We keep meeting small electronics and assembly shops where people still lay glue by hand, and the beads vary from one operator to the next. I'd like us to build a desktop three-axis dispensing robot for them: mid-priced, about 400 a year. It has to reach every point of a 300 x 300 mm area with 100 mm of height. It should carry 8 kg of work and fixture on the table and 2 kg on the tool, move at 500 mm/s in the plane and 320 mm/s up and down, and come back to a point within 0.1 mm. Now and then a job stands up to 100 mm tall with its fixture, and a short changeover is fine for that. Operators load from the front, and a full-size fixture must come out from under the needle.

It lives on a workbench, so keep the robot within 650 wide, 700 deep and 700 high with everything moving, plugs and hoses aside. The air unit and a handset for teaching can stand next to it. The whole set should stay under 50 kg so two people can lift it. Customers have 220 V and shop air up to 7 bar. They buy standard 30 cc barrels and Luer lock needles, and their fixtures bolt down with four M4 screws on 131 x 65 mm, the long side across.

Glue drips, so keep it out of the works. There must be an emergency stop, and the tool must not drop on the work or on a hand when someone hits it or the mains fails. A customer's technician should be able to retension or rewire the machine without taking it apart. How it's made and who supplies it is up to you.

**Design reasoning**

**What the brief asks of each axis**

The table moves 8 kg of work plus about 1 kg of its own. The cross axis carries about 7 kg: 4 for the head, 1 for the slide and 2 of payload. The vertical axis lifts 3 kg. Glue itself pushes back very little, so acceleration, weight and stiffness at the needle set the sizes.

**Who moves: the work or the bridge**

A moving bridge leaves the work still, but it needs a drive on each side kept in step. An arm from one side is simpler, but a beam loaded at its free end bends 16 times as much as the same beam merely supported at both ends. I choose a fixed bridge over the rear of a box base. The table runs fore and aft, the head crosses the bridge, and a slide lifts the tool.

A table of the full 300 mm that stays over its deck would need 650 mm of deck for 350 mm of travel. End plates, end blocks and the control nose bring that to about 730 mm, over the limit. So the table is only 140 x 132, and larger fixtures overhang it.

The table runs 150 mm to each side of the needle and 50 mm further forward. There, the rear edge of a 300 mm fixture is 49 mm in front of the needle. Without the extra 50 mm it would stop right under it.

**Belts against screws**

A ball screw of 10 mm lead would have to turn at 3000 rpm for 500 mm/s, where a stepper has little torque left. A 20-tooth HTD 3M pulley moves 60 mm a turn, so 500 rpm is enough. All three axes use a 57 mm-frame stepper that holds 1.2 N m. On a pitch radius of 9.55 mm that is 126 N, and I count on just under half, 62 N.

- Table: 62 / 9 gives 6.9 m/s², before friction.
- Head: 62 / 7 gives 8.9 m/s².
- Slide: weight takes 29 N, and 33 N is left to accelerate 3 kg.

A full step is 0.3 mm, so the drivers must microstep; at 32 microsteps one is 0.009 mm. There are no encoders. Each axis homes on an optical sensor, and a lost step stays unseen until the next homing. I accept that at this price.

The belt's pull bends the motor shaft. Each motor therefore sits in a 4 mm pocket, which puts the belt's middle 11.5 mm from the flange. At stall, 126 N x 11.5 mm is 1.45 N m, of 1.5 allowed. Without the pocket it would be 1.95. That holds only where the slack strand runs empty. With the saddle near the motor, the belt keeps nearly all its preload of 35 N a strand, and a stall there asks up to (126 + 70) x 11.5 mm = 2.25 N m, which is too much. The motor needs a stronger shaft, or the shaft an outer bearing, before release.

**One channel, three times**

Each axis is an aluminium channel with two ribs. Their machined tops carry 12 mm miniature rails, 57 mm apart, with four carriages. A shoulder locates the master rail, and a lip on the saddle locates its carriages.

The worst static carriage load comes from 80 N at the corner of a full fixture: 20 + 105 + 103 = 228 N, against a rating of 2.84 kN.

The saddles reach round fixed covers, so the rails stay covered along the whole stroke. The table's cover has skirts that shed drips onto the deck.

**A bridge that stays square**

The beam is a channel with a closed box behind it, because the head hangs in front and twists it. The box also houses the X motor and the cable coupler. Its upper and lower walls alone give 2 x 5 x 109.5 x 46.5² = 2.4 million mm⁴, so 69 N at mid-span bends it by less than 0.001 mm.

The posts, 26 x 120 and hollow, are the softer part. With 62 N sideways on the pair, a free height of about 275 mm and ends taken as fixed, they give less than 0.01 mm. Four M6 screws and two dowels hold each joint. The post's second dowel hole is a slot, so the spacing of the dowels can't force the joint.

**Tool and tall work**

The barrel sits in a collar and screws into a Luer adapter in a holder below. The needle reaches from the table's field to 100 mm above it. The slide plate has two sets of holes, 70 mm apart; the lower set raises the tool for tall work. The lowest fixed edge of the head is 113 mm above the table.

**Stopping without dropping**

A belt lets the slide fall when power goes, so the Z motor has a spring-applied 1 N m brake. Slide and payload ask 3 x 9.81 x 9.55 mm = 0.28 N m. A reservoir on the motion board keeps the Z driver alive while the brake closes, which takes 20 ms. One capacitor of 6800 uF would last an estimated 35 ms at rest, on 0.7 A, but in motion, on 2 A, only 35 x 0.7 / 2 = 12 ms. So the reservoir has three, for 37 ms, to be measured on the first machine.

The stop button breaks the drivers' power and, by a second contact, their step inputs. The circuit is not a certified safety relay. A certified one must take over both cuts; its cost and its place in the base have to be worked out. At 320 mm/s the Z motor slips when its steps are cut, and the slide runs on 320 x 0.02 = 6 mm or more before the brake closes; how far in all has to be measured. Polyurethane bumpers stand 2 mm beyond each stroke. At the bottom, the needle meets a bare table before the saddle meets its bumper.

**How 400 a year are made**

Most long pieces are extruded in 6063, sawn, and then machined where they seat, hold or pass something. Milling them from solid would cut away most of the metal, and casting would still leave the rail seats to machine. The X and Z saddles share one section, as do their covers.

Cross bars, small blocks and tool plates are milled from 6061, and the floor, rear panel, hatches, hood and end caps are laser-cut sheet. The pendant's shells are moulded in ABS. The rails, motors, belts, drivers, 24 V supply, air controller, keypad and display are bought. The supply gives 8.8 A; three drivers at 2 A and the board at 1.2 A draw 7.2.

**Leads and air**

The Z motor, brake and sensor leads run through a drag chain to a coupler in the beam, so they can be changed alone. From there they go down inside the left post. The air tube runs outside the chain through two clips. On the motion board, sockets with unlike pins differ in series or number of ways, so a wrong lead does not fit where it could do harm. The two plugs on each driver are alike, so each must carry the same mark as its socket; the marks aren't in the model yet.

**Assembly and service**

Side rails and cross bars come first, then the finished table axis, nose, left post, beam and right post. The head, chain and bottom plate with its electrics follow. Wiring is done from above through two open bays, which the deck panels close; the rear panel goes on after them. A technician takes off the rear panel, whose leads have slack, and lifts the panels out.

Each belt has a jack screw that a key reaches from outside. The tensioner's two lock screws lie under that axis's cover, which would have to come off first. So each cover has two 6 mm holes over them, closed by flush plugs, and a key reaches them with the cover on; an M3 screw turned into a plug draws it out. On the vertical axis the tool still has to come off, and the slide is propped, as a slack belt lets it fall.

**Check against the brief**

- Area 300 x 300 x 100: met; the table has 350 mm of travel, the head 300 and the slide 100.
- Payloads of 8 and 2 kg: met on force and carriage load.
- 500 and 320 mm/s: motor torque at speed to be tested.
- Repeatability of 0.1 mm: to be tested.
- Work 100 mm tall: met, with 113 mm clear and the slide plate on its lower holes.
- Front loading: met, 49 mm clear.
- Width 650: met, about 540, as the chain's loop passes the right post by some 35 mm at the end of travel.
- Depth 700: met, about 620; a 300 mm fixture at the rear makes it 685.
- Height 700: met, about 600.
- Mass under 50 kg: estimated at 42 kg with air unit and pendant; to be weighed.
- 220 V, 30 cc barrels, Luer needles and fixture holes: met, with four M4 on 131 x 65 mm.
- 7 bar: met by the air unit, rated 0.7 MPa; ratings for the barrel, cap and tube aren't shown, and their makers must give them.
- Handset for teaching: met, with the pendant.
- Drips: met over the table's rails. The slots beside the X and Z covers stay open, but the needle hangs 34 mm before the tool's two 8 mm plates, so its drips fall 50 mm in front of the nearer ones. Open seams in the deck, even of 0.4 mm, would let glue down to the electrics, so they are 1 mm wide and soft strips on the panels' edges fill them.
- Stop and mains failure: brake torque met; timing met by estimate, 37 ms against 20, and to be tested along with the run-on at full speed; the emergency stop is missed, as its circuit is not certified.
- Service: met for wiring, and for retensioning the table and cross axes; only partly on the vertical axis, where the tool has to come off. That stays open: the lock screws must move clear of the tool, unless the buyer agrees to its removal.
- Mid price: not costed; the buyer's figure has to be asked and the parts priced first. The many extrusion dies are the risk at 400 a year.

**Not yet safe for a hand under the needle**

The model that follows doesn't have the certified safety relay yet, and its release waits for it. The brake's timing and the run-on at full speed have to be measured before that too.

design.py (build123d, millimetres) builds the pieces and their assembly, and ends with product, the parts list, where each made piece names the folder of its shop programs. Its other words: bodies: what moves as one, the first standing still; joins: how the copies of a body hold; joints: a tree, each at 0 in the pose drawn; stops: copies that meet at the end of a range; loops: pins that close a linkage; couples: gears, screws, belts and cables; cables: drawn only; order: each copy with the way it comes from, and how far; show: about six seconds of the product at work; beside: lies by the product; carries: the load of its use; yearly: how many are made in a year; spec: the ratings, loads, sizes and flows of such a product; drives: what moves each axis; tools: tool points with their payload. Part 1 of 5:

FILE: design.py
"""Desktop three-axis dispensing robot: 300 x 300 x 100 mm, with teach pendant and air controller."""

import math
from collections import defaultdict, namedtuple
from contextlib import contextmanager
from functools import cache

from build123d import *


# ---- Screws: ISO coarse threads, ISO 273 medium clearance
PITCH = {3: 0.5, 4: 0.7, 5: 0.8, 6: 1.0}
CLEARANCE = {3: 3.4, 4: 4.5, 5: 5.5, 6: 6.6}
COUNTERBORE = {3: 6.0, 4: 7.5, 5: 10.0, 6: 11.0}
COUNTERSINK, DRILL_POINT = 2.24, 0.3  # an ISO 10642 head, and the length of a 118 degree point, in diameters
LEAD_IN, LINE_DEEP = 0.5, 0.5  # a hole's chamfer; the fine V lines that the dies leave on the extrusions
EDGE_BREAK = 0.3  # the chamfer on cut edges that a hand meets
DOWEL_D, FRAME_DOWEL_D, DOWEL_L, DOWEL_IN, DOWEL_FIT = 4, 5, 12, 7, 0.02  # ISO 2338, pressed into one piece and a slip fit in the other
DOWEL_SLOT = 1  # the second dowel of a stiff joint has this much room along the line to the first

# ---- Base: x from the centre line, y from the deck's front edge, z from the bench
BASE_HALF, BASE_LOW, DECK_Z, DECK_L = 227.5, 18, 130, 558.5
BASE_H = DECK_Z - BASE_LOW
SEAM, SEAM_INNER, SEAM_OUTER, LINE_INNER, LINE_OUTER = 1, 81.5, 199, 69, 204.5
SEAM_STRIP_H, SEAM_STRIP_IN = 4, 0.8  # a soft strip fills each seam, this far below the deck's face
SIDE_W, SIDE_WEB, SIDE_TOP, SIDE_FOOT = BASE_HALF - SEAM_OUTER, 9, 9, 7
T_SLOT_X, T_SLOT_W, T_SLOT_LIP, T_NUT_W, T_NUT_H = 211, 4.4, 2, 7.6, 3.5  # for M4 square nuts, DIN 562
T_ENTRY_Y, T_ENTRY_L, T_DROP_Y, T_DROP_D = 530, 22, 65, 6
BAR_W, BAR_H, BAR_TOP, BAR_YS = 20, 30, 102, (90, 440)  # cross bars
BAR_HALF, BAR_SCREWS = BASE_HALF - SIDE_WEB, 16
PANEL_X, PANEL_HALF = (SEAM_INNER + SEAM_OUTER) / 2, (SEAM_OUTER - SEAM_INNER) / 2 - SEAM
PANEL_T, PANEL_LEG, PANEL_LEG_X, PANEL_H, PANEL_PORT_Z = 5, 10, 35, DECK_Z - BAR_TOP, 112
PANEL_LEG_XS = [s * PANEL_X + t * PANEL_LEG_X for s in (-1, 1) for t in (-1, 1)]
NOSE_FLAT, NOSE_OUT, NOSE_KNEE, NOSE_STEP_Z, NOSE_BACK = 17, 53, 106, 58, 43
NOSE_WALL, NOSE_LIP, NOSE_LIP_Z, NOSE_FOOT_END = 3, 6, 104, 12
NOSE_PORTS, NOSE_PORT_D = [(-14, 125), (-48.4, 103), (-38.4, 22.6)], 8.6
SLOPE = math.degrees(math.atan2(DECK_Z - NOSE_KNEE, NOSE_OUT - NOSE_FLAT))
SLOPE_MID = (-(NOSE_FLAT + NOSE_OUT) / 2, (DECK_Z + NOSE_KNEE) / 2)
BUTTON_XS = {"Blue": -11.5, "Yellow": 24.5, "Red": 125.5, "Green": 165.5}
STOP_X, BUTTON_HOLE = 74, 22.3  # IEC 60947-5-1 hole for 22 mm controls
ROCKER_AT, ROCKER_CUT, ROCKER_R = (158.5, 38.6), (30.4, 22.2), 1.2
RELIEF_D, RELIEF_IN = 2, 0.6  # the window's corners are relieved under the rocker's rim, for its square body
PORT_AT, DSUB_CUT, DSUB_BACK, DSUB_SCREWS = (-146, 35), (20, 11.4), (19.3, 10.7), 25  # D-sub 9, IEC 60807-3
DSUB_WIDER = {9: 0, 15: 8.3}  # the I/O port has 15 ways, so the pendant's plug can't go into it
SHEET = 1.5
ANGLE_LEG, ANGLE_T, ANGLE_L, ANGLE_Z, ANGLE_HOLES = 30, 5, 14, 110, (13, 24)  # nose brackets
REAR_FLANGE, REAR_R = 20, 0.8
REAR_SCREW_ZS, REAR_SCREW_X = (32, 112), BASE_HALF - SIDE_WEB / 2
FAN_AT, FAN_SCREWS, INLET_AT, INLET_CUT, INLET_SCREWS = (72, 60), 50, (165, 62), (27.5, 32), 40
EARTH_AT, IO_AT, TRIGGER_AT, TRIGGER_HOLE, KEY_HOLE = (122, 45), (-110, 82), (-170, 38), 12.2, 6
FLOOR_T, FLOOR_HALF, FLOOR_FRONT = 3, 225, -32  # bottom plate
FLOOR_SCREW_X, FLOOR_SCREW_YS, NOSE_SCREW_XS, NOSE_SCREW_Y = 208, (75, 205, 335, 465), (-190, -63, 63, 190), -22
FOOT_YS, FOOT_H, FOOT_SEAT = (30, 515), BASE_LOW - FLOOR_T, 4.2
VENT_L, VENT_W, VENT_PITCH, VENT_COUNT, VENT_Y = 50, 4, 12, 24, 45

# ---- Electrics on the bottom plate
SUPPLY_AT, SUPPLY_SCREWS = (139, 270), (50, 150)
DRIVER_X, DRIVER_YS, DRIVER_SCREWS = -20, {"Y": 156, "X": 280, "Z": 404}, 112
FLOOR_EARTH_AT, BAR_EARTH_X, NOSE_EARTH_AT = (92, 495), 68, (64, 112)
FILTER_AT, FILTER_SCREWS, RELAY_AT, RELAY_SCREWS = (160, 455), 60, (105, 122), 60
BOARD_AT, BOARD_SIZE, BOARD_T, BOARD_INSET, BOARD_MID_POST, BOARD_LIFT = (-140, 225), (110, 170), 1.6, 5, -9, 8
BOARD_PLUGS = {  # middles of the keyed sockets on the motion board
    "pendant": (-37, -77), "Y home": (-23, -77), "Blue": (-12, -77), "Yellow": (-2, -77), "stop": (13, -77), "Red": (28, -77), "Green": (38, -77),
    "power": (48, -55), "Y step": (48, -38), "relay": (48, -22), "X step": (48, 6), "Z step": (48, 22), "Z supply": (48, 40),
    "trigger": (-39, 77), "X home": (-28, 77), "Z home": (-16, 77), "brake": (-5, 77), "I/O": (14, 77), "fan": (35, 77),
}
XH_PITCH, VH_PITCH, VH_PEG, VH_PEG_D, VH_WAYS = 2.5, 3.96, (-1.5, 3.4), 1.45, {"Blue": 2, "power": 3, "Z supply": 4}  # JST; a shrouded VH socket has a peg beside pin 1

# ---- Axis channel, the same in X, Y and Z: u along the travel, v across, w out from the web's back
HALF, WALL, WALL_TOP, WEB = 49, 5, 36, 6
INNER = HALF - WALL
RIB_IN, RIB_OUT, SEAT, SHOULDER = 20, 36.5, 17, 2
RAIL_V, RAIL_W, RAIL_H, RAIL_PITCH, RAIL_SINK = 28.5, 12, 8, 25, 4.5  # miniature rail, size 12
BLOCK_H, BLOCK_GAP, BLOCK_W, BLOCK_L, BLOCK_STEEL, BLOCK_HOLES = 13, 3, 27, 34.7, 21.7, (15, 20)
SADDLE_LOW = SEAT + BLOCK_H
SADDLE_ROOF, SADDLE_TOP, SADDLE_FACE, TUNNEL, SADDLE_HALF, SADDLE_SCREW_V = 37, 43.5, 49, 14.2, 56, 48
LIP_V, LIP_T, LIP_H = RAIL_V - BLOCK_W / 2, 2.2, 2  # the saddle's reference edge, against the master rail's carriages
COVER_HALF, COVER_T, COVER_BACK, COVER_LINE, COVER_SCREWS, RUNNING_GAP = 39.5, 3, 44.5, 27, 31, 1
MOTOR_S, MOTOR_L, MOTOR_SCREWS, MOTOR_BOSS, MOTOR_FLANGE, SHAFT_D, SHAFT_L = 56.4, 56, 47.14, 38.1, 5, 8, 21  # NEMA 23
MOTOR_BORE, MOTOR_TORQUE, BRAKE_D, BRAKE_L = MOTOR_BOSS + 0.1, 1.2, 56, 29
MOTOR_SINK, POCKET_HALF, POCKET_R = 4, 30.5, 9.5  # the motor sits in a pocket of the web, which brings the belt close to its front bearing
BELT_PITCH, BELT_W, BELT_LOW, BELT_BACK, BELT_LAND, TEETH = 3, 15, 8, 0.8, 0.38, 20  # HTD 3M
BELT_MID = BELT_LOW + BELT_W / 2  # 11.5 from the motor's flange; at 35 N a strand the shaft bears 70 N, 0.8 N m, and 1.45 N m at stall, of the 1.5 N m allowed
PITCH_R, DEGREES_A_MM = TEETH * BELT_PITCH / (2 * math.pi), 360 / (TEETH * BELT_PITCH)
GROOVE_D, GROOVE_DEEP, PULLEY_FLANGE, HUB_D, BORE_STEP, SHAFT_END = 2, 1.25, 23, 16, 1.5, MOTOR_SINK + SHAFT_L
PULLEY_LOW, PULLEY_TOP = BELT_LOW - 1.5, BELT_LOW + BELT_W + 1.5
CLAMP_L, CLAMP_BACK, CLAMP_LOW, CLAMP_PLATE_T, CLAMP_GAP, CLAMP_STEP = 40, -2.6, 7, 3, 0.9, BELT_LOW + BELT_W + 0.3
CLAMP_CROSS, CLAMP_SCREWS = [(u, w) for u in (-15, 15) for w in (26.5, 33)], [(-6.5, 3), (6.5, 3)]
TENSIONER_W, TENSIONER_TAIL, TENSIONER_FOOT, UPRIGHT_US, ARM_NOSE, ARM_T = 24, 35, 14, (-17.5, -12.5), 7, 6
TENSIONER_SCREW_U, TENSIONER_SCREW_V, SLACKEN, TAKE_UP, JACK_GAP = -24.5, 7, 6, 2.5, 3.5  # a belt clears the pulley's flange with the idler 5.4 in
BEARING_BORE, BEARING_OD, BEARING_W = 5, 13, 4  # 695-2Z
PIN_SEAT_D, PIN_PRESS, PIN_COLLAR, PIN_COLLAR_H, PIN_TOP, CLIP_GROOVE, CLIP_T = 6, 0.03, 7.5, 1.5, 21, 4, 0.7
PIN_RELIEF_D, PIN_RELIEF_DEEP = 16, 2.5
OVERTRAVEL, END_V, BUMPER_D, BUMPER_L, BUMPER_STUD, BUMPER_Z = 2, 29.5, 12, 12, 6, 19.5  # the loaded table at full speed, 1.2 J, squeezes a bumper 4.7 with 610 N
STOPPER_FOOT, STOPPER_FOOT_T, STOPPER_T, STOPPER_W, STOPPER_H, STOPPER_SCREWS = (5, 30), 5, 7, 12, 25, (8.5, 25.5)
SENSOR_OUT = 4.5  # the sensor stands clear of the saddle when a bumper gives
SENSOR_SCREWS, SENSOR_LEAD, SENSOR_WAY_D, FLAG_T, FLAG_SCREWS, FLAG_SCREW_Z = (15, 21.5), (7, 10.75), 7, 1, (-6.2, -12.2), 4
FLAG_L, FLAG_FOOT, FLAG_LOW, FLAG_TOP, FLAG_DROP, FLAG_STEP = 12 + SENSOR_OUT, 15.5, 0.5, 9, -3.5, 4
END_PORT_V = 30.5

# ---- Y unit
Y_COVER_HALF, Y_COVER_TOP, Y_COVER_T, Y_SKIRT_Z, Y_COVER_END, Y_PLATE_T = 59, 151.5, 2.5, 141.5, 540, 2
Y_COVER_PORT, Y_PLATE_SCREW, Y_BLOCK_T, Y_BLOCK_HALF, Y_BLOCK_TOP = (55, 147.5), (44, 137), 12, 50, 147
TABLE_HALF, TABLE_L, TABLE_Y, TABLE_TOP, TABLE_STRIP, TABLE_FIELD, TABLE_UNDER = 70, 132, 127, 160, 54, 158.5, 154
TABLE_LEG, WING_HALF, WING_T, TABLE_HOLES, TABLE_LOW = 60.5, 63, 8, (131, 65), 133
TABLE_BANDS, TABLE_BAND_PITCH, TABLE_BAND_LINES, TABLE_LINE_PITCH = 5, 19.5, 3, 3.5
TABLE_SCREWS, TABLE_SCREW_Z, TABLE_BEHIND, WING_EDGE, WING_LAND = (-30, 0, 30), 137, 15, WING_HALF - 0.05, 58  # screws from the sides into the saddle

# ---- Bridge
POST_T, POST_D, POST_Y, POST_LOW, BEAM_Z = 26, 120, 430, 20, 426.5
POST_H = BEAM_Z + HALF - POST_LOW
POST_WALL, POST_SKIN, POST_WEBS, POST_BOSS, POST_LINE, POST_SIDE_LINES = 5, 3, (55, 89), 11, 19.5, (50, 94)
POST_BASE_SCREWS, POST_BASE_DOWELS = [(y, z) for y in (25, 102.5) for z in (38, 112)], [(25, 98), (102.5, 52)]
CAP_SCREW_X, CAP_SCREW_Y, COVER_SCREW_X = 22, 5.5, 20
BEAM_Y = POST_Y + COVER_BACK
BEAM_BACK, BEAM_BOSS_V, BEAM_BOSS_WS = -73.5, 34, (-8, -52)
BEAM_PORTS, BEAM_DOWELS = [(v, w) for v in (-40, 40) for w in (-2, -58)], [(-41, -66.5), (41, -66.5)]
WINDOW_U, WINDOW_HALF, WINDOW_R, HATCH_T, HATCH_HALF, HATCH_SCREWS = 157, 32, 6, 2, 44, [(u, v) for u in (174, 202) for v in (-38.5, 38.5)]
WAY_D, WAY_TOP_Z, WAY_LOW_Z, RAIL_WAY_D, DROP_D, DROP_BEHIND, COUPLER_X = 25, 402, 60, 32, 22, 35, -168  # cable ways
CHAIN_Y, CHAIN_PITCH, CHAIN_H, CHAIN_W, CHAIN_LINKS, CHAIN_START, CHAIN_END, CHAIN_PIN_Z = 503, 25, 20, 34, 24, -163, 28.5, 10.5
CHAIN_SCREWS = [(-17, -7), (-17, 7)]
LANES = {"X home": -8.8, "Z home": -5.3, "Z motor": -0.9, "brake": 3.5, "X motor": 8}  # the leads lie side by side in the chain and the left post

# ---- Head
HEAD_X, Z_LOW, Z_HIGH, Z_END_T, Z_SLIDE, Z_COVER_LOW = 6.5, 283, 567, 8, 418.5, 273
HEAD_Y = BEAM_Y - SADDLE_FACE
HEAD_SCREW_V, HEAD_DOWEL_V = 13, 23.5
Z_COVER_SCREW_Z = 3.5  # over the underside of the Z foot and of the Z top
HOOD_T, HOOD_L, HOOD_LOW, HOOD_SCREWS, HOOD_DROP_X = 1.2, 98, 507.5, (15, 80), -18  # the motor hood passes 11.5 over the chain, and so over the air tube
PLATE_T, SLIDE_TOP, SLIDE_LOW, SLIDE_PITCH = 8, 449, 318, 35
TOOL_TOP, TOOL_SHOULDER, TOOL_TAPER, TOOL_NECK, TOOL_LOW = 420.5, 403.5, 309.5, 246, 231.5
TOOL_HALF, TOOL_TOP_HALF, TOOL_LOW_HALF, TOOL_SCREWS = 36.5, 31, 20, [(x, z) for x in (-26, 26) for z in (347.5, 387.5)]
NEEDLE_OUT, BARREL_D, BARREL_BORE, BARREL_LOW, BARREL_TOP, NEEDLE_TIP = 34, 26.4, 22.6, 272, 374, 198.5  # 30 cc barrel; its cap turns 6 clear of the tool plate
HOLDER_T, COLLAR_Z, COLLAR_HALF, COLLAR_FLAT, COLLAR_FRONT, COLLAR_SCREW_X = 12, 329, 24.5, 13, 18, 19
HOLDER_Z, HOLDER_HALF, HOLDER_FLAT, HOLDER_FRONT, HOLDER_SCREW_X = 237.5, 10.5, 5, 9.5, 5.5
SLIDE_Y = HEAD_Y - SADDLE_FACE
TOOL_Y = SLIDE_Y - PLATE_T
NEEDLE_Y = TOOL_Y - PLATE_T - NEEDLE_OUT

# ---- Pendant: y from its plug end
PENDANT_AT, PENDANT_TURN = (-294.5, 71), 16
PENDANT_L, PENDANT_NECK, PENDANT_GRIP, PENDANT_HEAD, PENDANT_H, PENDANT_R, PENDANT_THROAT = 258, 168, 77, 124, 32, 5, 18
PENDANT_SPLIT, PENDANT_WALL, DRAFT, PENDANT_BOARD_Z = 19, 2.4, 1.5, 11
PENDANT_BOARD, PENDANT_BOARD_Y = (66, 148), 78
PENDANT_SCREWS, PENDANT_HEAD_SCREWS = [(x, y) for x in (-26, 26) for y in (30, 135)], [(-51.5, 213), (51.5, 213)]
KEYPAD, KEYPAD_Y, KEYPAD_T, TAIL_Y = (70, 142), 76, 0.6, 120
LENS, LENS_T, DISPLAY_Y, DISPLAY_WINDOW, DISPLAY_SCREWS, DISPLAY_Z, DISPLAY_PINS = (114, 78), 1, 213, (72, 40), (88, 64), 19.5, 32
PENDANT_PLUGS = {"keypad": (0, TAIL_Y - 12), "display": (0, 141.5)}
NOTCH_HALF, NOTCH_H, SHUT_OFF = 16.4, 13.1, 5  # the D-sub's opening, widest at the parting; its sides lean as the mould's halves do where they shut on each other
SOCKET_Y, SOCKET_FOOT = 11.3, 4.25  # the D-sub's housing is bolted to the board

# ---- Air controller, standing on end
AIR_AT, AIR_W, AIR_D, AIR_H, AIR_FACE = (-316.5, 426), 58, 166, 231, 3
AIR_POWER_Z, AIR_MODE_Z, AIR_TIMER_Z, AIR_REGULATOR_Z, AIR_GAUGE_Z, AIR_PORT_Z, AIR_PORT_X = 205, 182, 158, 117, 66, 28, 11.5

# travel; saddle's length; carriages' spacing; the belt's stock length; u of the channel's ends, the wall that takes the jack screw, and the slide as it stands;
# the end with the home sensor; u of the belt's clamp on the saddle
Drive = namedtuple("Drive", "travel saddle spread belt start end wall pose home clamp", defaults=(0,))
X_TRAVEL, Y_TRAVEL, Z_TRAVEL = 300, 350, 100  # Y: 150 to each side of the needle, and 50 more at the front, where the work is loaded
Y_MID = TABLE_Y - TABLE_BEHIND + Y_TRAVEL / 2  # Y's u runs forward: its motor is at the front, and its jack screw at the back
Z_MID = Z_SLIDE - (NEEDLE_TIP - TABLE_FIELD) + Z_TRAVEL / 2  # the stroke ends with the needle on the table's field
Y_WALL = Y_COVER_END - Y_PLATE_T - Y_BLOCK_T
AXES = {
    "X": Drive(X_TRAVEL, 90, 54, 822, -BASE_HALF, BASE_HALF, -BASE_HALF, HEAD_X, -1),
    "Y": Drive(Y_TRAVEL, 100, 64, 945, Y_MID - DECK_L, Y_MID, Y_MID - Y_WALL, Y_TRAVEL / 2, 1, 15),
    "Z": Drive(Z_TRAVEL, 76, 38, 492, Z_LOW - Z_MID, Z_HIGH - Z_MID, Z_LOW - Z_MID, Z_SLIDE - Z_MID, 1),
}


def reach(axis):
    """Where the saddle's end meets a bumper."""
    return (AXES[axis].travel + AXES[axis].saddle) / 2 + OVERTRAVEL


def idler_u(axis):
    return AXES[axis].wall + JACK_GAP + TENSIONER_TAIL


def motor_u(axis):
    return idler_u(axis) + (AXES[axis].belt - TEETH * BELT_PITCH) / 2


def clamp_u(axis):
    return AXES[axis].pose + AXES[axis].clamp


def rail_length(axis):
    return 2 * reach(axis) - 1


def rail_us(axis):
    count = int((rail_length(axis) - 12) // RAIL_PITCH) + 1
    return [(k - (count - 1) / 2) * RAIL_PITCH for k in range(count)]


# ======================================================================== outlines and holes
PX, NX, PY, NY, UP, DOWN = (1, 0, 0), (-1, 0, 0), (0, 1, 0), (0, -1, 0), (0, 0, 1), (0, 0, -1)
BOTH = (-1, 1)
STANDING, HANGING = (Align.CENTER, Align.CENTER, Align.MIN), (Align.CENTER, Align.CENTER, Align.MAX)


def profile(points):
    """A face through (x, y) corners; a third number rounds that corner."""
    if sum(a[0] * b[1] - a[1] * b[0] for a, b in zip(points, [*points[1:], points[0]])) < 0:
        points = points[::-1]
    face = Face(Wire.make_polygon([(p[0], p[1], 0) for p in points]))
    for x, y, radius in (p for p in points if len(p) == 3):
        face = face.fillet_2d(radius, [min(face.vertices(), key=lambda corner: math.dist((corner.X, corner.Y), (x, y)))])
    return face


def symmetric(half):
    return [*half, *((-p[0], *p[1:]) for p in reversed(half))]


def square(across, along):
    return [(a * across / 2, b * along / 2) for a in BOTH for b in BOTH]


def block(xs, ys, zs, mode=Mode.ADD):
    """A box between these limits, in the part that is being built."""
    with Locations((sum(xs) / 2, sum(ys) / 2, sum(zs) / 2)):
        Box(abs(xs[1] - xs[0]), abs(ys[1] - ys[0]), abs(zs[1] - zs[0]), mode=mode)


def rod(d, low, high, at=((0, 0),), mode=Mode.ADD):
    """Upright cylinders, in the part that is being built."""
    with Locations(*[(x, y, low) for x, y in at]):
        Cylinder(d / 2, high - low, align=STANDING, mode=mode)


def turned(points):
    """A solid of revolution about z through (radius, z) corners."""
    with BuildPart() as part:
        with BuildSketch(Plane.XZ):
            add(profile(points))
        revolve(axis=Axis.Z)
    return part.part


# A row of like holes: points lie on the face that the tool enters, and along is its way in.
Holes = namedtuple("Holes", "kind d depth along points blind head sink", defaults=(False, 0, 0))


def tapped(size, depth, along, points, blind=True):
    return Holes("tapped", size, depth, along, points, blind)


def passing(size, depth, along, points, sink=0):
    return Holes("counterbored" if sink else "drilled", CLEARANCE[size], depth, along, points, False, COUNTERBORE[size] if sink else 0, sink)


def countersunk(size, depth, along, points):
    return Holes("countersunk", CLEARANCE[size], depth, along, points, False, COUNTERSINK * size)


def drilled(d, depth, along, points, chamfered=False):
    return Holes("countersunk" if chamfered else "drilled", d, depth, along, points, False, d + 2 * LEAD_IN if chamfered else 0)


def reamed(d, depth, along, points, blind=False, beyond=LEAD_IN):
    """beyond: how far a blind hole is drilled past its reamed depth."""
    return Holes("reamed", d, depth, along, points, blind, d + 0.6, beyond * blind)


def dowel_seats(d, along, points, through=0, beyond=LEAD_IN):
    """Holes that grip their dowels."""
    return reamed(d - DOWEL_FIT, through or DOWEL_IN + 1, along, points, not through, beyond)


def dowel_holes(d, depth, along, points, blind=False):
    """Holes that slip over the dowels of another piece."""
    return reamed(d + DOWEL_FIT, depth, along, points, blind)


def pilot(row):
    """Diameter and depth of the drill that goes before a tap or reamer."""
    if row.kind == "tapped":
        return round(row.d - PITCH[row.d], 1), row.depth + 2 * PITCH[row.d] * row.blind
    return row.d - 0.2, row.depth + row.sink


def cut_holes(table):
    """Cuts each row of a hole table out of the part that is being built."""
    for row in table.values():
        with Locations(*[Plane(origin=p, z_dir=row.along) for p in row.points]):
            Cylinder(row.d / 2, row.depth, align=STANDING, mode=Mode.SUBTRACT)
            if row.blind:
                d, depth = pilot(row)
                add(turned([(0, 0), (d / 2, 0), (d / 2, depth), (0, depth + DRILL_POINT * d * (row.kind == "reamed"))]), mode=Mode.SUBTRACT)
            if row.kind == "counterbored":
                Cylinder(row.head / 2, row.sink, align=STANDING, mode=Mode.SUBTRACT)
            elif row.head:
                Cone(row.head / 2, row.d / 2 - 0.1, (row.head - row.d) / 2 + 0.1, align=STANDING, mode=Mode.SUBTRACT)


# A slot's plane lies on the face that the tool enters: x runs along the slot, and z is the tool's way in.
Slot = namedtuple("Slot", "plane width depth")


def dowel_slot(d, depth, along, first, second):
    """Slips over the second dowel of a pair and points at the first: it clocks the joint, whatever the dowels' distance."""
    return Slot(Plane(origin=second, x_dir=Vector(first) - Vector(second), z_dir=along), d + DOWEL_FIT, depth)


def slot_outline(slot, grow=0):
    with BuildSketch(slot.plane) as outline:
        SlotCenterToCenter(DOWEL_SLOT, slot.width + 2 * grow)
    return outline.sketch


def cut_slots(slots):
    """Cuts each slot, with the chamfer at its mouth, out of the part that is being built."""
    for slot in slots:
        extrude(slot_outline(slot), amount=slot.depth, mode=Mode.SUBTRACT)
        extrude(slot_outline(slot, EDGE_BREAK), amount=2 * EDGE_BREAK, taper=45, mode=Mode.SUBTRACT)


def sheet_holes(size, points):
    """Clearance holes in the sketch that is being built."""
    with Locations(*points):
        Circle(CLEARANCE[size] / 2, mode=Mode.SUBTRACT)


def v_line(x, top, way=1):
    """The corners of a fine line in an outline's top edge, which runs this way along x."""
    return [(x - way * LINE_DEEP, top), (x, top - LINE_DEEP), (x + way * LINE_DEEP, top)]


def break_edges(plane, corners, length):
    """Chamfers the straight edges that cross this plane at these corners, over this length to each side, in the part that is being built."""
    with BuildSketch(plane) as cuts:
        with Locations(*corners):
            RegularPolygon(EDGE_BREAK, 4)
    extrude(cuts.sketch, amount=length, both=True, mode=Mode.SUBTRACT)


def flat_piece(sketch, thickness):
    with BuildPart() as part:
        extrude(sketch, amount=thickness)
    return part.part


# ======================================================================== base
def side_rail_section(side):
    """Origin at the outer lower edge; side is 1 on the right and -1 on the left."""
    slot, lip = T_SLOT_X - BASE_HALF, BASE_H - T_SLOT_LIP
    tee = [(T_SLOT_W / 2, BASE_H), (T_SLOT_W / 2, lip), (T_NUT_W / 2, lip), (T_NUT_W / 2, lip - T_NUT_H)]
    points = [(0, 0, 1), (0, BASE_H, 1), *((slot + x, z) for x, z in symmetric(tee)), *v_line(LINE_OUTER - BASE_HALF, BASE_H, -1), (-SIDE_W, BASE_H, 0.6),
              (-SIDE_W, BASE_H - SIDE_TOP), (-SIDE_WEB, BASE_H - SIDE_TOP, 2), (-SIDE_WEB, SIDE_FOOT, 2), (-SIDE_W, SIDE_FOOT), (-SIDE_W, 0)]
    return Plane.XZ * profile([(side * p[0], *p[1:]) for p in points])


def side_rail_holes(side):
    under = side * (FLOOR_SCREW_X - BASE_HALF)
    table = {
        "bars": countersunk(6, SIDE_WEB, (-side, 0, 0), [(0, y, BAR_TOP - BAR_H / 2 - BASE_LOW + s * BAR_SCREWS / 2) for y in BAR_YS for s in BOTH]),
        "nose": countersunk(4, SIDE_WEB, (-side, 0, 0), [(0, y, ANGLE_Z - BASE_LOW) for y in ANGLE_HOLES]),
        "post": tapped(6, SIDE_WEB, (-side, 0, 0), [(0, POST_Y + y, z - BASE_LOW) for y, z in POST_BASE_SCREWS], blind=False),
        "dowels": dowel_seats(FRAME_DOWEL_D, (-side, 0, 0), [(0, POST_Y + y, z - BASE_LOW) for y, z in POST_BASE_DOWELS], through=SIDE_WEB),
        "bottom plate": tapped(4, SIDE_FOOT, UP, [(under, y, 0) for y in FLOOR_SCREW_YS], blind=False),
        "feet": tapped(5, SIDE_FOOT, UP, [(under, y, 0) for y in FOOT_YS], blind=False),
        "rear panel": tapped(4, 10, NY, [(side * (REAR_SCREW_X - BASE_HALF), DECK_L, z - BASE_LOW) for z in REAR_SCREW_ZS]),
    }
    if side < 0:
        table["cables"] = drilled(RAIL_WAY_D, SIDE_WEB, PX, [(0, CHAIN_Y, WAY_LOW_Z - BASE_LOW)], chamfered=True)
    return table


def side_rail(side):
    with BuildPart() as part:
        extrude(side_rail_section(side), amount=DECK_L, dir=PY)
        with BuildSketch(Plane.XY.offset(BASE_H)):  # nuts drop into the T-slot here
            with Locations((side * (T_SLOT_X - BASE_HALF), T_ENTRY_Y)):
                SlotOverall(T_ENTRY_L, T_NUT_W, rotation=90)
            with Locations((side * (T_SLOT_X - BASE_HALF), T_DROP_Y)):
                Circle(T_DROP_D / 2)
        extrude(amount=-T_SLOT_LIP - 0.5, mode=Mode.SUBTRACT)
        cut_holes(side_rail_holes(side))
    return part.part


def make_left_side_rail():
    return side_rail(-1)


def make_right_side_rail():
    return side_rail(1)


CROSS_BAR_HOLES = {
    "Y housing": passing(5, BAR_H, UP, [(s * RAIL_V, 0, 0) for s in BOTH]),
    "dowel": dowel_seats(FRAME_DOWEL_D, DOWN, [(0, 0, BAR_H)]),
    "earth": tapped(4, 8.2, UP, [(BAR_EARTH_X, 0, 0)]),
    **{name: tapped(6, 13, (-s, 0, 0), [(s * BAR_HALF, 0, (BAR_H + t * BAR_SCREWS) / 2) for t in BOTH]) for name, s in (("left", -1), ("right", 1))},
}


def make_cross_bar():
    with BuildPart() as part:
        Box(2 * BAR_HALF, BAR_W, BAR_H, align=STANDING)
        cut_holes(CROSS_BAR_HOLES)
    return part.part


# A panel lies on the cross bars, with two dowels in the nose and two screws through the rear panel; it lifts off to open the electrics from above.
DECK_PANEL_HOLES = {
    "dowels": dowel_seats(DOWEL_D, PY, [(s * PANEL_LEG_X, 0, PANEL_PORT_Z - BAR_TOP) for s in BOTH], beyond=0),
    "rear panel": tapped(4, 10, NY, [(s * PANEL_LEG_X, DECK_L, PANEL_PORT_Z - BAR_TOP) for s in BOTH]),
}


def deck_panel_section():
    under, outer, inner = PANEL_H - PANEL_T, PANEL_LEG_X + PANEL_LEG / 2, PANEL_LEG_X - PANEL_LEG / 2
    return Plane.XZ * profile(symmetric([(PANEL_HALF, PANEL_H, 0.6), (PANEL_HALF, under), (outer, under, 2), (outer, 0), (inner, 0), (inner, under, 2)]))


def make_deck_panel():
    with BuildPart() as part:
        extrude(deck_panel_section(), amount=DECK_L, dir=PY)
        cut_holes(DECK_PANEL_HOLES)
    return part.part


def make_seam_strip():
    """It sticks to a deck panel's edge, and keeps glue out of the electrics."""
    top = PANEL_H - SEAM_STRIP_IN
    with BuildPart() as part:
        block((-SEAM / 2, SEAM / 2), (0, DECK_L), (top - SEAM_STRIP_H, top))
    return part.part


NOSE_OUTLINE = [(0, DECK_Z), (-NOSE_FLAT, DECK_Z, 2), (-NOSE_OUT, NOSE_KNEE, 1.5), (-NOSE_OUT, NOSE_STEP_Z, 0.8), (-NOSE_BACK, NOSE_STEP_Z), (-NOSE_BACK, BASE_LOW, 0.8)]
NOSE_HOLES = {
    "brackets": tapped(4, NOSE_LIP, NY, [(s * (BAR_HALF - x), 0, ANGLE_Z) for s in BOTH for x in ANGLE_HOLES], blind=False),
    "bottom plate": tapped(4, NOSE_LIP, UP, [(x, NOSE_SCREW_Y, BASE_LOW) for x in NOSE_SCREW_XS], blind=False),
    "deck": drilled(DOWEL_D + 0.2, NOSE_LIP, NY, [(x, 0, PANEL_PORT_Z) for x in PANEL_LEG_XS], chamfered=True),
    "earth": tapped(4, NOSE_LIP, NY, [(NOSE_EARTH_AT[0], 0, NOSE_EARTH_AT[1])], blind=False),
    "socket": tapped(3, NOSE_WALL, PY, [(PORT_AT[0] + s * DSUB_SCREWS / 2, -NOSE_BACK, PORT_AT[1]) for s in BOTH], blind=False),
    **{name: tapped(3, 8, (-s, 0, 0), [(s * BASE_HALF, y, z) for y, z in NOSE_PORTS]) for name, s in (("left cap", -1), ("right cap", 1))},
}


ROCKER_CORNERS = [(ROCKER_AT[0] + x, ROCKER_AT[1] + z) for x, z in square(*(side - 2 * RELIEF_IN for side in ROCKER_CUT))]


def on_slope(x):
    return Location((x, *SLOPE_MID), (SLOPE, 0, 0))


def on_front(x, z):
    return Location((x, -NOSE_BACK, z), (90, 0, 0))


def nose_section():
    w, foot = NOSE_WALL, BASE_LOW + NOSE_LIP
    top_shift, knee_shift = (w * math.tan(math.radians(a / 2)) for a in (SLOPE, 90 - SLOPE))
    inside = [(-NOSE_FOOT_END, BASE_LOW), (-NOSE_FOOT_END, foot), (w - NOSE_BACK, foot), (w - NOSE_BACK, NOSE_STEP_Z + w), (w - NOSE_OUT, NOSE_STEP_Z + w),
              (w - NOSE_OUT, NOSE_KNEE - knee_shift), (top_shift - NOSE_FLAT, DECK_Z - w), (-NOSE_LIP, DECK_Z - w), (-NOSE_LIP, NOSE_LIP_Z), (0, NOSE_LIP_Z)]
    with BuildSketch(Plane.YZ) as section:
        add(profile(NOSE_OUTLINE + inside))
        with Locations(*NOSE_PORTS):
            Circle(NOSE_PORT_D / 2)
    return section.sketch


def make_nose():
    with BuildPart() as part:
        extrude(nose_section(), amount=BASE_HALF, both=True)
        with Locations(*[on_slope(x) for x in (*BUTTON_XS.values(), STOP_X)]):
            Cylinder(BUTTON_HOLE / 2, NOSE_WALL + 0.5, align=HANGING, mode=Mode.SUBTRACT)
        with BuildSketch(Plane.XZ.offset(NOSE_BACK)):
            with Locations(ROCKER_AT):
                RectangleRounded(*ROCKER_CUT, ROCKER_R)
            with Locations(*ROCKER_CORNERS):
                Circle(RELIEF_D / 2)
            with Locations(PORT_AT):
                RectangleRounded(*DSUB_CUT, ROCKER_R)
        extrude(amount=-NOSE_WALL - 0.5, mode=Mode.SUBTRACT)
        cut_holes(NOSE_HOLES)
    return part.part


def nose_cap_flat():
    with BuildSketch() as flat:
        add(profile([*NOSE_OUTLINE, (0, BASE_LOW)]))
        sheet_holes(3, NOSE_PORTS)
    return flat.sketch


def make_nose_cap():
    return flat_piece(nose_cap_flat(), SHEET)


NOSE_BRACKET_HOLES = {
    "nose": passing(4, ANGLE_T, NY, [(x, ANGLE_T, 0) for x in ANGLE_HOLES]),
    "side rail": tapped(4, ANGLE_T, PX, [(0, y, 0) for y in ANGLE_HOLES], blind=False),
}


def make_nose_bracket():
    with BuildPart() as part:
        with BuildSketch():
            Rectangle(ANGLE_LEG, ANGLE_T, align=Align.MIN)
            Rectangle(ANGLE_T, ANGLE_LEG, align=Align.MIN)
        extrude(amount=ANGLE_L / 2, both=True)
        cut_holes(NOSE_BRACKET_HOLES)
    return part.part


REAR_SCREWS = [(s * REAR_SCREW_X, z) for s in BOTH for z in REAR_SCREW_ZS] + [(s * END_PORT_V, BAR_TOP + SEAT / 2) for s in BOTH]
DECK_SCREWS = [(x, PANEL_PORT_Z) for x in PANEL_LEG_XS]
FAN_POINTS = [(FAN_AT[0] + x, FAN_AT[1] + z) for x, z in square(FAN_SCREWS, FAN_SCREWS)]
INLET_POINTS = [(INLET_AT[0] + s * INLET_SCREWS / 2, INLET_AT[1]) for s in BOTH]
GRILLE = [(FAN_AT[1] + 6 * k, round(2 * math.sqrt(28**2 - (6 * k) ** 2))) for k in range(-4, 5)]  # height and length of the fan's slots, too narrow for a finger


def rear_panel_openings():
    with BuildSketch() as openings:
        with Locations(*REAR_SCREWS, *DECK_SCREWS, *FAN_POINTS, EARTH_AT):
            Circle(CLEARANCE[4] / 2)
        with Locations(*INLET_POINTS):
            Circle(CLEARANCE[3] / 2)
        with Locations(INLET_AT):  # IEC 60320 C14 inlet
            RectangleRounded(*INLET_CUT, 2)
        with Locations(IO_AT):  # D-sub 15, IEC 60807-3; the window runs out into the notches for its posts
            RectangleRounded(DSUB_CUT[0] + DSUB_WIDER[15], DSUB_CUT[1], ROCKER_R)
            SlotCenterToCenter(DSUB_SCREWS + DSUB_WIDER[15], CLEARANCE[3])
        with Locations((0, BAR_TOP + BELT_MID)):  # a key reaches the Y belt's jack screw through here
            Circle(KEY_HOLE / 2)
        with Locations(TRIGGER_AT):
            Circle(TRIGGER_HOLE / 2)
        for z, length in GRILLE:
            with Locations((FAN_AT[0], z)):
                SlotOverall(length, VENT_W)
    return openings.sketch


def make_rear_panel():
    """Its inner face lies on z = 0 and looks to +z; y is the height above the bench. The flange covers the deck's rear edge."""
    top = DECK_Z + REAR_R
    with BuildPart() as part:
        with BuildSketch(Plane.YZ):
            add(profile([(FOOT_H, 0), (top, 0, REAR_R), (top, REAR_FLANGE - SHEET), (top + SHEET, REAR_FLANGE - SHEET), (top + SHEET, -SHEET, REAR_R + SHEET), (FOOT_H, -SHEET)]))
        extrude(amount=BASE_HALF, both=True)
        extrude(rear_panel_openings(), amount=-SHEET, mode=Mode.SUBTRACT)
        grille = [wire for wire in part.faces().sort_by(Axis.Z)[0].inner_wires() if math.isclose(wire.bounding_box().center().X, FAN_AT[0], abs_tol=0.1)]
        chamfer([edge for wire in grille for edge in wire.edges()], EDGE_BREAK)
        break_edges(Plane.XZ, [(s * BASE_HALF, -SHEET) for s in BOTH], top + SHEET)
        break_edges(Plane.XY, [(s * BASE_HALF, top + SHEET) for s in BOTH], REAR_FLANGE)
        break_edges(Plane.YZ, [(FOOT_H, 0), (FOOT_H, -SHEET), (top + SHEET, REAR_FLANGE - SHEET)], BASE_HALF)
    return part.part


FLOOR_SCREWS = [(s * FLOOR_SCREW_X, y) for s in BOTH for y in FLOOR_SCREW_YS] + [(x, NOSE_SCREW_Y) for x in NOSE_SCREW_XS]
FOOT_POINTS = [(s * FLOOR_SCREW_X, y) for s in BOTH for y in FOOT_YS]
SUPPLY_POINTS = [(SUPPLY_AT[0] + x, SUPPLY_AT[1] + y) for x, y in square(*SUPPLY_SCREWS)]
BOARD_POSTS = square(*(size - 2 * BOARD_INSET for size in BOARD_SIZE)) + [(s * (BOARD_SIZE[0] / 2 - BOARD_INSET), BOARD_MID_POST) for s in BOTH]
STANDOFF_POINTS = [(BOARD_AT[0] + x, BOARD_AT[1] + y) for x, y in BOARD_POSTS]
VENT_XS = [(k - (VENT_COUNT - 1) / 2) * VENT_PITCH for k in range(VENT_COUNT)]
BOTTOM_PLATE_HOLES = {
    "drivers": tapped(4, FLOOR_T, DOWN, [(DRIVER_X, y + s * DRIVER_SCREWS / 2, FLOOR_T) for y in DRIVER_YS.values() for s in BOTH], blind=False),
    "filter and relay": tapped(4, FLOOR_T, DOWN, [(x + s * apart / 2, y, FLOOR_T) for (x, y), apart in ((FILTER_AT, FILTER_SCREWS), (RELAY_AT, RELAY_SCREWS)) for s in BOTH], blind=False),
}


def bottom_plate_flat():
    with BuildSketch() as flat:
        with Locations((0, (FLOOR_FRONT + DECK_L - LEAD_IN) / 2)):
            RectangleRounded(2 * FLOOR_HALF, DECK_L - LEAD_IN - FLOOR_FRONT, 4)
        sheet_holes(4, [*FLOOR_SCREWS, *SUPPLY_POINTS, FLOOR_EARTH_AT])
        sheet_holes(3, STANDOFF_POINTS)
        sheet_holes(5, FOOT_POINTS)
        with Locations(*[(x, VENT_Y) for x in VENT_XS]):  # air inlet
            SlotOverall(VENT_L, VENT_W, rotation=90, mode=Mode.SUBTRACT)
    return flat.sketch


def make_bottom_plate():
    with BuildPart() as part:
        extrude(bottom_plate_flat(), amount=FLOOR_T)
        under = part.faces().sort_by(Axis.Z)[0]  # the robot is lifted by this side
        vents = [wire for wire in under.inner_wires() if wire.length > VENT_L]
        chamfer([edge for wire in (under.outer_wire(), *vents) for edge in wire.edges()], EDGE_BREAK)
        cut_holes(BOTTOM_PLATE_HOLES)
    return part.part


def plug_turn(name):
    """The sockets on the board's right edge lie along it."""
    return 90 if BOARD_PLUGS[name][0] > 45 else 0


def make_motion_board():
    with BuildPart() as part:
        with BuildSketch():
            Rectangle(*BOARD_SIZE)
            with Locations(*BOARD_POSTS):
                Circle(1.6, mode=Mode.SUBTRACT)
            for name, ways in VH_WAYS.items():
                with Locations(Location(BOARD_PLUGS[name], plug_turn(name))), Locations((VH_PEG[0] - (ways - 1) * VH_PITCH / 2, VH_PEG[1])):
                    Circle(VH_PEG_D / 2, mode=Mode.SUBTRACT)
        extrude(amount=BOARD_T)
    return part.part


# ======================================================================== the three channels
def channel(top, stock):
    """The inside of a channel, from its +v wall to its -v wall. The master rail lies against the shoulder; stock is left on the seats by the die."""
    seat, shoulder = SEAT + stock, RAIL_V - RAIL_W / 2 + stock
    return [(INNER, top, 0.6), (INNER, WEB, 1), (RIB_OUT, WEB, 1), (RIB_OUT, seat), (RIB_IN, seat), (RIB_IN, WEB, 0.6), (-RIB_IN, WEB, 0.6),
            (-RIB_IN, SEAT + SHOULDER), (-shoulder, SEAT + SHOULDER), (-shoulder, seat), (-RIB_OUT, seat), (-RIB_OUT, WEB, 1), (-INNER, WEB, 1), (-INNER, top, 0.6)]


def stop_ends(axis):
    """The ends that have a stop block; Y's rear bumper sits in the end block."""
    return (1,) if axis == "Y" else BOTH


def channel_holes(axis):
    end, home = reach(axis), AXES[axis].home
    lead, behind = (home * (end + SENSOR_OUT + SENSOR_LEAD[0]), home * (END_V + SENSOR_LEAD[1]), WEB + 1), 1 - BEAM_BOSS_WS[0] if axis == "X" else 0
    return {
        "rails": tapped(3, 7.5, DOWN, [(u, s * RAIL_V, SEAT) for s in BOTH for u in rail_us(axis)]),
        "stops": tapped(3, 5.8, DOWN, [(s * (end + u), -s * END_V, SEAT) for s in stop_ends(axis) for u in STOPPER_SCREWS]),
        "sensor": tapped(3, 5, DOWN, [(home * (end + SENSOR_OUT + u), home * END_V, SEAT) for u in SENSOR_SCREWS]),
        "sensor lead": drilled(SENSOR_WAY_D, lead[2] + behind, DOWN, [lead]),  # the sensor's plug passes it
        "tensioner": tapped(4, WEB, DOWN, [(idler_u(axis) + TENSIONER_SCREW_U, s * TENSIONER_SCREW_V, WEB) for s in BOTH], blind=False),
        "motor": tapped(4, 8.2, UP, [(motor_u(axis) + u, v, MOTOR_SINK) for u, v in square(MOTOR_SCREWS, MOTOR_SCREWS)]),
    }


def pin_relief_u(axis):
    return idler_u(axis) + (SLACKEN - TAKE_UP) / 2


def motor_pocket(axis):
    """It runs out at the channel's end."""
    start, end = motor_u(axis) - POCKET_HALF, AXES[axis].end + POCKET_R + 3
    return profile([(u, v, POCKET_R) for u, v in ((start, -POCKET_HALF), (end, -POCKET_HALF), (end, POCKET_HALF), (start, POCKET_HALF))])


def cut_drive_seats(axis):
    """The motor's pocket and register, and the relief under the idler's pin, in the channel that is being built."""
    extrude(motor_pocket(axis), amount=MOTOR_SINK, dir=UP, mode=Mode.SUBTRACT)
    rod(MOTOR_BORE, 0, WEB + 1, [(motor_u(axis), 0)], Mode.SUBTRACT)
    rod(PIN_RELIEF_D, WEB - PIN_RELIEF_DEEP, WEB, [(pin_relief_u(axis), 0)], Mode.SUBTRACT)


Y_BLOCK_YS = (Y_PLATE_T + Y_BLOCK_T / 2, Y_COVER_END - Y_PLATE_T - Y_BLOCK_T / 2)
Y_HOUSING_HOLES = {
    **channel_holes("Y"),
    "end blocks": tapped(4, 8.2, DOWN, [(Y_MID - y, s * END_V, SEAT) for y in Y_BLOCK_YS for s in BOTH]),
    "bars": tapped(5, 11.3, UP, [(Y_MID - y, s * RAIL_V, 0) for y in BAR_YS for s in BOTH]),
    "dowels": dowel_holes(FRAME_DOWEL_D, WEB, UP, [(Y_MID - y, 0, 0) for y in BAR_YS]),
    "rear panel": tapped(4, 10, PX, [(AXES["Y"].start, s * END_PORT_V, SEAT / 2) for s in BOTH]),
}


def y_housing_section(stock=0):
    outside = [*v_line(LINE_INNER, PANEL_H), (SEAM_INNER, PANEL_H, 0.6), (SEAM_INNER, PANEL_H - PANEL_T), (HALF, PANEL_H - PANEL_T, 2), (HALF, 0, 1)]
    return Plane.YZ.offset(AXES["Y"].start) * profile(channel(PANEL_H, stock) + symmetric(outside)[::-1])


def make_y_housing():
    with BuildPart() as part:
        extrude(y_housing_section(), amount=DECK_L, dir=PX)
        cut_drive_seats("Y")
        cut_holes(Y_HOUSING_HOLES)
    return part.part


CHAIN_W_ON_BEAM = BEAM_Y - CHAIN_Y
BEAM_HOLES = {
    **channel_holes("X"),
    **{name: tapped(6, 10.5, (-s, 0, 0), [(s * BASE_HALF, v, w) for v, w in BEAM_PORTS]) for name, s in (("left post", -1), ("right post", 1))},
    **{name: dowel_seats(FRAME_DOWEL_D, (-s, 0, 0), [(s * BASE_HALF, v, w) for v, w in BEAM_DOWELS], beyond=0) for name, s in (("left dowels", -1), ("right dowels", 1))},
    "hatches": tapped(4, 8.2, UP, [(s * u, v, BEAM_BACK) for s in BOTH for u, v in HATCH_SCREWS]),
    "chain": tapped(3, WALL, NY, [(CHAIN_START + u, HALF, CHAIN_W_ON_BEAM + w) for u, w in CHAIN_SCREWS], blind=False),
    "cables": drilled(DROP_D, WALL, NY, [(CHAIN_START - DROP_BEHIND, HALF, CHAIN_W_ON_BEAM)], chamfered=True),
}


def beam_section(stock=0):
    """The channel, with a closed box behind it for stiffness, the motor and the cables."""
    with BuildSketch(Plane.YZ.offset(-BASE_HALF)) as section:
        add(profile(channel(WALL_TOP, stock) + symmetric([(HALF, WALL_TOP, 1), (HALF, BEAM_BACK, 1.5)])[::-1]))
        front, rear = BEAM_BOSS_WS
        add(profile(symmetric([(BEAM_BOSS_V, 0, 1), (BEAM_BOSS_V, front, 2), (INNER, front, 1), (INNER, rear, 1), (BEAM_BOSS_V, rear, 2), (BEAM_BOSS_V, BEAM_BACK + WALL, 1)])), mode=Mode.SUBTRACT)
    return section.sketch


def make_beam():
    with BuildPart() as part:
        extrude(beam_section(), amount=2 * BASE_HALF, dir=PX)
        cut_drive_seats("X")
        with BuildSketch(Plane.XY.offset(BEAM_BACK)):  # windows: the left one for the cables, the right one for the motor
            with Locations(*[(s * BASE_HALF, 0) for s in BOTH]):
                RectangleRounded(2 * (BASE_HALF - WINDOW_U), 2 * WINDOW_HALF, WINDOW_R)
        extrude(amount=WALL + 0.5, mode=Mode.SUBTRACT)
        cut_holes(BEAM_HOLES)
    return part.part


def hatch_flat():
    with BuildSketch() as flat:
        add(profile([(u, v, 3) for u, v in ((WINDOW_U - 8, -HATCH_HALF), (BASE_HALF - LEAD_IN, -HATCH_HALF), (BASE_HALF - LEAD_IN, HATCH_HALF), (WINDOW_U - 8, HATCH_HALF))]))
        sheet_holes(4, HATCH_SCREWS)
        with Locations((motor_u("X"), 0)), GridLocations(1, 9, 1, 6):
            SlotOverall(44, VENT_W, mode=Mode.SUBTRACT)
    return flat.sketch


def make_motor_hatch():
    return flat_piece(hatch_flat(), HATCH_T)


Z_HOUSING_DOWELS = [(BEAM_Z - Z_MID + s * SADDLE_SCREW_V, -s * HEAD_DOWEL_V, 0) for s in BOTH]
Z_HOUSING_HOLES = {
    **channel_holes("Z"),
    "X saddle": countersunk(5, WEB, DOWN, [(BEAM_Z - Z_MID + u, v, WEB) for u, v in square(2 * SADDLE_SCREW_V, 2 * HEAD_SCREW_V)]),
    "X belt": drilled(9.5, WEB, DOWN, [(BEAM_Z - Z_MID + v, u, WEB) for u, v in CLAMP_SCREWS]),  # its clamp's screws come out here, with the head in place
    "dowels": dowel_holes(DOWEL_D, DOWEL_L - DOWEL_IN + 1, UP, Z_HOUSING_DOWELS[:1], blind=True),
    **{name: tapped(4, 9.5, (-s, 0, 0), [(u, t * END_PORT_V, SEAT / 2) for t in BOTH]) for name, s, u in (("foot", -1, AXES["Z"].start), ("top", 1, AXES["Z"].end))},
}

Z_HOUSING_SLOTS = [dowel_slot(DOWEL_D, Z_HOUSING_HOLES["dowels"].depth, UP, *Z_HOUSING_DOWELS)]


def z_housing_section(stock=0):
    return Plane.YZ.offset(AXES["Z"].start) * profile(channel(WALL_TOP, stock) + symmetric([(HALF, WALL_TOP, 1), (HALF, 0, 1)])[::-1])


def make_z_housing():
    with BuildPart() as part:
        extrude(z_housing_section(), amount=Z_HIGH - Z_LOW, dir=PX)
        cut_drive_seats("Z")
        cut_holes(Z_HOUSING_HOLES)
        cut_slots(Z_HOUSING_SLOTS)
    return part.part


# ======================================================================== saddles and the drive's small pieces
def saddle_holes(axis):
    drive = AXES[axis]
    points = [(u + du, v + dv) for u, v in square(drive.spread, 2 * RAIL_V) for du, dv in square(*BLOCK_HOLES)]
    outer_top = SADDLE_TOP if axis == "Y" else SADDLE_FACE
    return {
        "inner carriage screws": passing(3, SADDLE_TOP - SADDLE_LOW, DOWN, [(u, v, SADDLE_TOP) for u, v in points if abs(v) < RAIL_V], SADDLE_TOP - SADDLE_ROOF),
        "outer carriage screws": passing(3, outer_top - SADDLE_LOW, DOWN, [(u, v, outer_top) for u, v in points if abs(v) > RAIL_V], outer_top - SADDLE_ROOF),
        "belt clamp": countersunk(4, SADDLE_TOP - SADDLE_ROOF, DOWN, [(drive.clamp + u, v, SADDLE_TOP) for u, v in CLAMP_SCREWS]),
        "flag": tapped(3, 5.8, (-drive.home, 0, 0), [(drive.home * drive.saddle / 2, drive.home * (END_V + v), SADDLE_LOW + FLAG_SCREW_Z) for v in FLAG_SCREWS]),
    }


HEAD_T = SADDLE_FACE - SADDLE_ROOF
X_SADDLE_HOLES = {
    **saddle_holes("X"),
    "Z housing": tapped(5, HEAD_T, DOWN, [(u, v, SADDLE_FACE) for u, v in square(2 * HEAD_SCREW_V, 2 * SADDLE_SCREW_V)], blind=False),
    "dowels": dowel_seats(DOWEL_D, DOWN, [(s * HEAD_DOWEL_V, s * SADDLE_SCREW_V, SADDLE_FACE) for s in BOTH]),
}
Z_SADDLE_HOLES = {**saddle_holes("Z"), "slide plate": tapped(5, HEAD_T, DOWN, [(u, v, SADDLE_FACE) for u, v in square(SLIDE_PITCH, 2 * SADDLE_SCREW_V)], blind=False)}
Y_SADDLE_HOLES = {
    **saddle_holes("Y"),
    **{name: tapped(3, 8, (0, -s, 0), [(u, s * WING_EDGE, TABLE_SCREW_Z - BAR_TOP) for u in TABLE_SCREWS]) for name, s in (("left leg", -1), ("right leg", 1))},
}


def tunnel(stock):
    """The belt's way through a saddle, from the -v foot, which has the reference edge, to the +v foot."""
    low, edge, lip = SADDLE_LOW - stock, -LIP_V - stock, SADDLE_LOW - LIP_H
    return [(edge, low), (edge, lip), (LIP_T - LIP_V, lip), (LIP_T - LIP_V, SADDLE_ROOF, 0.5), (TUNNEL, SADDLE_ROOF, 0.5), (TUNNEL, low)]


def saddle_section(stock=0):
    """For X and Z: two heads reach out through the slots beside the cover, and the belt runs in the tunnel."""
    low, face, neck, side = SADDLE_LOW - stock, SADDLE_FACE + stock, COVER_HALF + RUNNING_GAP, INNER - RUNNING_GAP
    return Plane.YZ * profile(tunnel(stock) + symmetric([(side, low), (side, SADDLE_ROOF, 0.5), (SADDLE_HALF, SADDLE_ROOF, 0.8), (SADDLE_HALF, face), (neck, face), (neck, SADDLE_TOP, 0.5)]))


def y_saddle_section(stock=0):
    """The die leaves stock on the feet, and on each wing's edge and land, where the table sits."""
    low, wing, edge = SADDLE_LOW - stock, SADDLE_LOW + WING_T, WING_EDGE + stock
    land = [(edge, wing + stock), (WING_LAND, wing + stock), (WING_LAND, wing)] if stock else [(edge, wing)]
    return Plane.YZ * profile(tunnel(stock) + symmetric([(edge, low), *land, (HALF, wing, 2), (INNER, SADDLE_TOP, 2)]))


def saddle(section, axis, table):
    with BuildPart() as part:
        extrude(section, amount=AXES[axis].saddle / 2, both=True)
        cut_holes(table)
    return part.part


def make_x_saddle():
    return saddle(saddle_section(), "X", X_SADDLE_HOLES)


def make_z_saddle():
    return saddle(saddle_section(), "Z", Z_SADDLE_HOLES)


def make_y_saddle():
    return saddle(y_saddle_section(), "Y", Y_SADDLE_HOLES)


CLAMP_FACE = PITCH_R - BELT_LAND
CLAMP_LAND = CLAMP_FACE + CLAMP_GAP
CLAMP_GROOVES = [(k + 0.5) * BELT_PITCH for k in range(-7, 7)]
BELT_CLAMP_HOLES = {
    "plate": passing(3, CLAMP_LAND - CLAMP_BACK, PY, [(u, CLAMP_BACK, w) for u, w in CLAMP_CROSS]),
    "saddle": tapped(4, 10.7, DOWN, [(u, v, SADDLE_ROOF) for u, v in CLAMP_SCREWS]),
}


def make_belt_clamp():
    """Every tooth under the plate lies in a groove; the outer two run out at the ends. The plate is screwed down on the land beside the belt, and squeezes even a thin belt's back."""
    with BuildPart() as part:
        block((-CLAMP_L / 2, CLAMP_L / 2), (CLAMP_BACK, CLAMP_FACE), (CLAMP_LOW, SADDLE_ROOF))
        block((-CLAMP_L / 2, CLAMP_L / 2), (CLAMP_FACE, CLAMP_LAND), (CLAMP_STEP, SADDLE_ROOF))
        with BuildSketch():
            with Locations(*[(u, CLAMP_LAND) for u in CLAMP_GROOVES]):
                SlotOverall(2 * (GROOVE_DEEP + CLAMP_GAP), GROOVE_D, rotation=90)
        extrude(amount=SADDLE_ROOF, mode=Mode.SUBTRACT)
        cut_holes(BELT_CLAMP_HOLES)
    return part.part


CLAMP_PLATE_HOLES = {"clamp": tapped(3, CLAMP_PLATE_T, DOWN, [(u, w, CLAMP_PLATE_T) for u, w in CLAMP_CROSS], blind=False)}


def clamp_plate_flat():
    with BuildSketch() as flat:
        with Locations((0, (CLAMP_LOW + SADDLE_ROOF) / 2)):
            RectangleRounded(CLAMP_L, SADDLE_ROOF - CLAMP_LOW - 2 * LEAD_IN, 2)
    return flat.sketch


def make_clamp_plate():
    with BuildPart() as part:
        extrude(clamp_plate_flat(), amount=CLAMP_PLATE_T)
        cut_holes(CLAMP_PLATE_HOLES)
    return part.part


FOOT_TOP, ARM_LOW = WEB + TENSIONER_FOOT, PULLEY_TOP + RUNNING_GAP
TENSIONER_HOLES = {
    "pin": reamed(PIN_SEAT_D, ARM_T, UP, [(0, 0, ARM_LOW)]),
    "jack": tapped(4, 16.5, PX, [(-TENSIONER_TAIL, 0, BELT_MID)]),
}


def tensioner_section():
    """A foot on the web, an upright behind the idler and an arm over it; the jack screw pulls in the belt's plane."""
    (back, front), top = UPRIGHT_US, ARM_LOW + ARM_T
    corners = [(-TENSIONER_TAIL, WEB), (front, WEB), (front, ARM_LOW), (ARM_NOSE, ARM_LOW), (ARM_NOSE, top), (back, top), (back, FOOT_TOP), (-TENSIONER_TAIL, FOOT_TOP)]
    return Plane.XZ * profile([(u, w, 0.5) for u, w in corners])


def tensioner_slots():
    with BuildSketch() as slots:
        with Locations(*[(TENSIONER_SCREW_U + (TAKE_UP - SLACKEN) / 2, s * TENSIONER_SCREW_V) for s in BOTH]):
            SlotCenterToCenter(SLACKEN + TAKE_UP, CLEARANCE[4])
    return slots.sketch


def make_tensioner():
    with BuildPart() as part:
        extrude(tensioner_section(), amount=TENSIONER_W / 2, both=True)
        extrude(tensioner_slots(), amount=FOOT_TOP, mode=Mode.SUBTRACT)
        cut_holes(TENSIONER_HOLES)
    return part.part


SPACER_L = 9
BEARING_WS = (ARM_LOW - PIN_COLLAR_H - 2 * BEARING_W - SPACER_L, ARM_LOW - PIN_COLLAR_H - BEARING_W)
PIN_LOW, PIN_CHAMFER, CLIP_Z, CLIP_GROOVE_W = 0.3 - ARM_T, 0.4, ARM_LOW - BEARING_WS[0] + 0.05, 0.8


def make_idler_pin():
    """Its knurled seat is pressed into the tensioner's arm up to the collar, z = 0; it carries two 695 bearings and a DIN 6799 clip."""
    seat, journal, collar, c = (PIN_SEAT_D + PIN_PRESS) / 2, BEARING_BORE / 2, PIN_COLLAR / 2, PIN_CHAMFER
    with BuildPart() as part:
        with BuildSketch(Plane.XZ):
            add(profile([(0, PIN_LOW), (seat - c, PIN_LOW), (seat, PIN_LOW + c), (seat, 0), (collar, 0), (collar, PIN_COLLAR_H),
                         (journal, PIN_COLLAR_H), (journal, PIN_TOP - c), (journal - c, PIN_TOP), (0, PIN_TOP)]))
            with Locations((CLIP_GROOVE / 2, CLIP_Z)):
                Rectangle(1, CLIP_GROOVE_W, align=Align.MIN, mode=Mode.SUBTRACT)
        revolve(axis=Axis.Z)
    return part.part
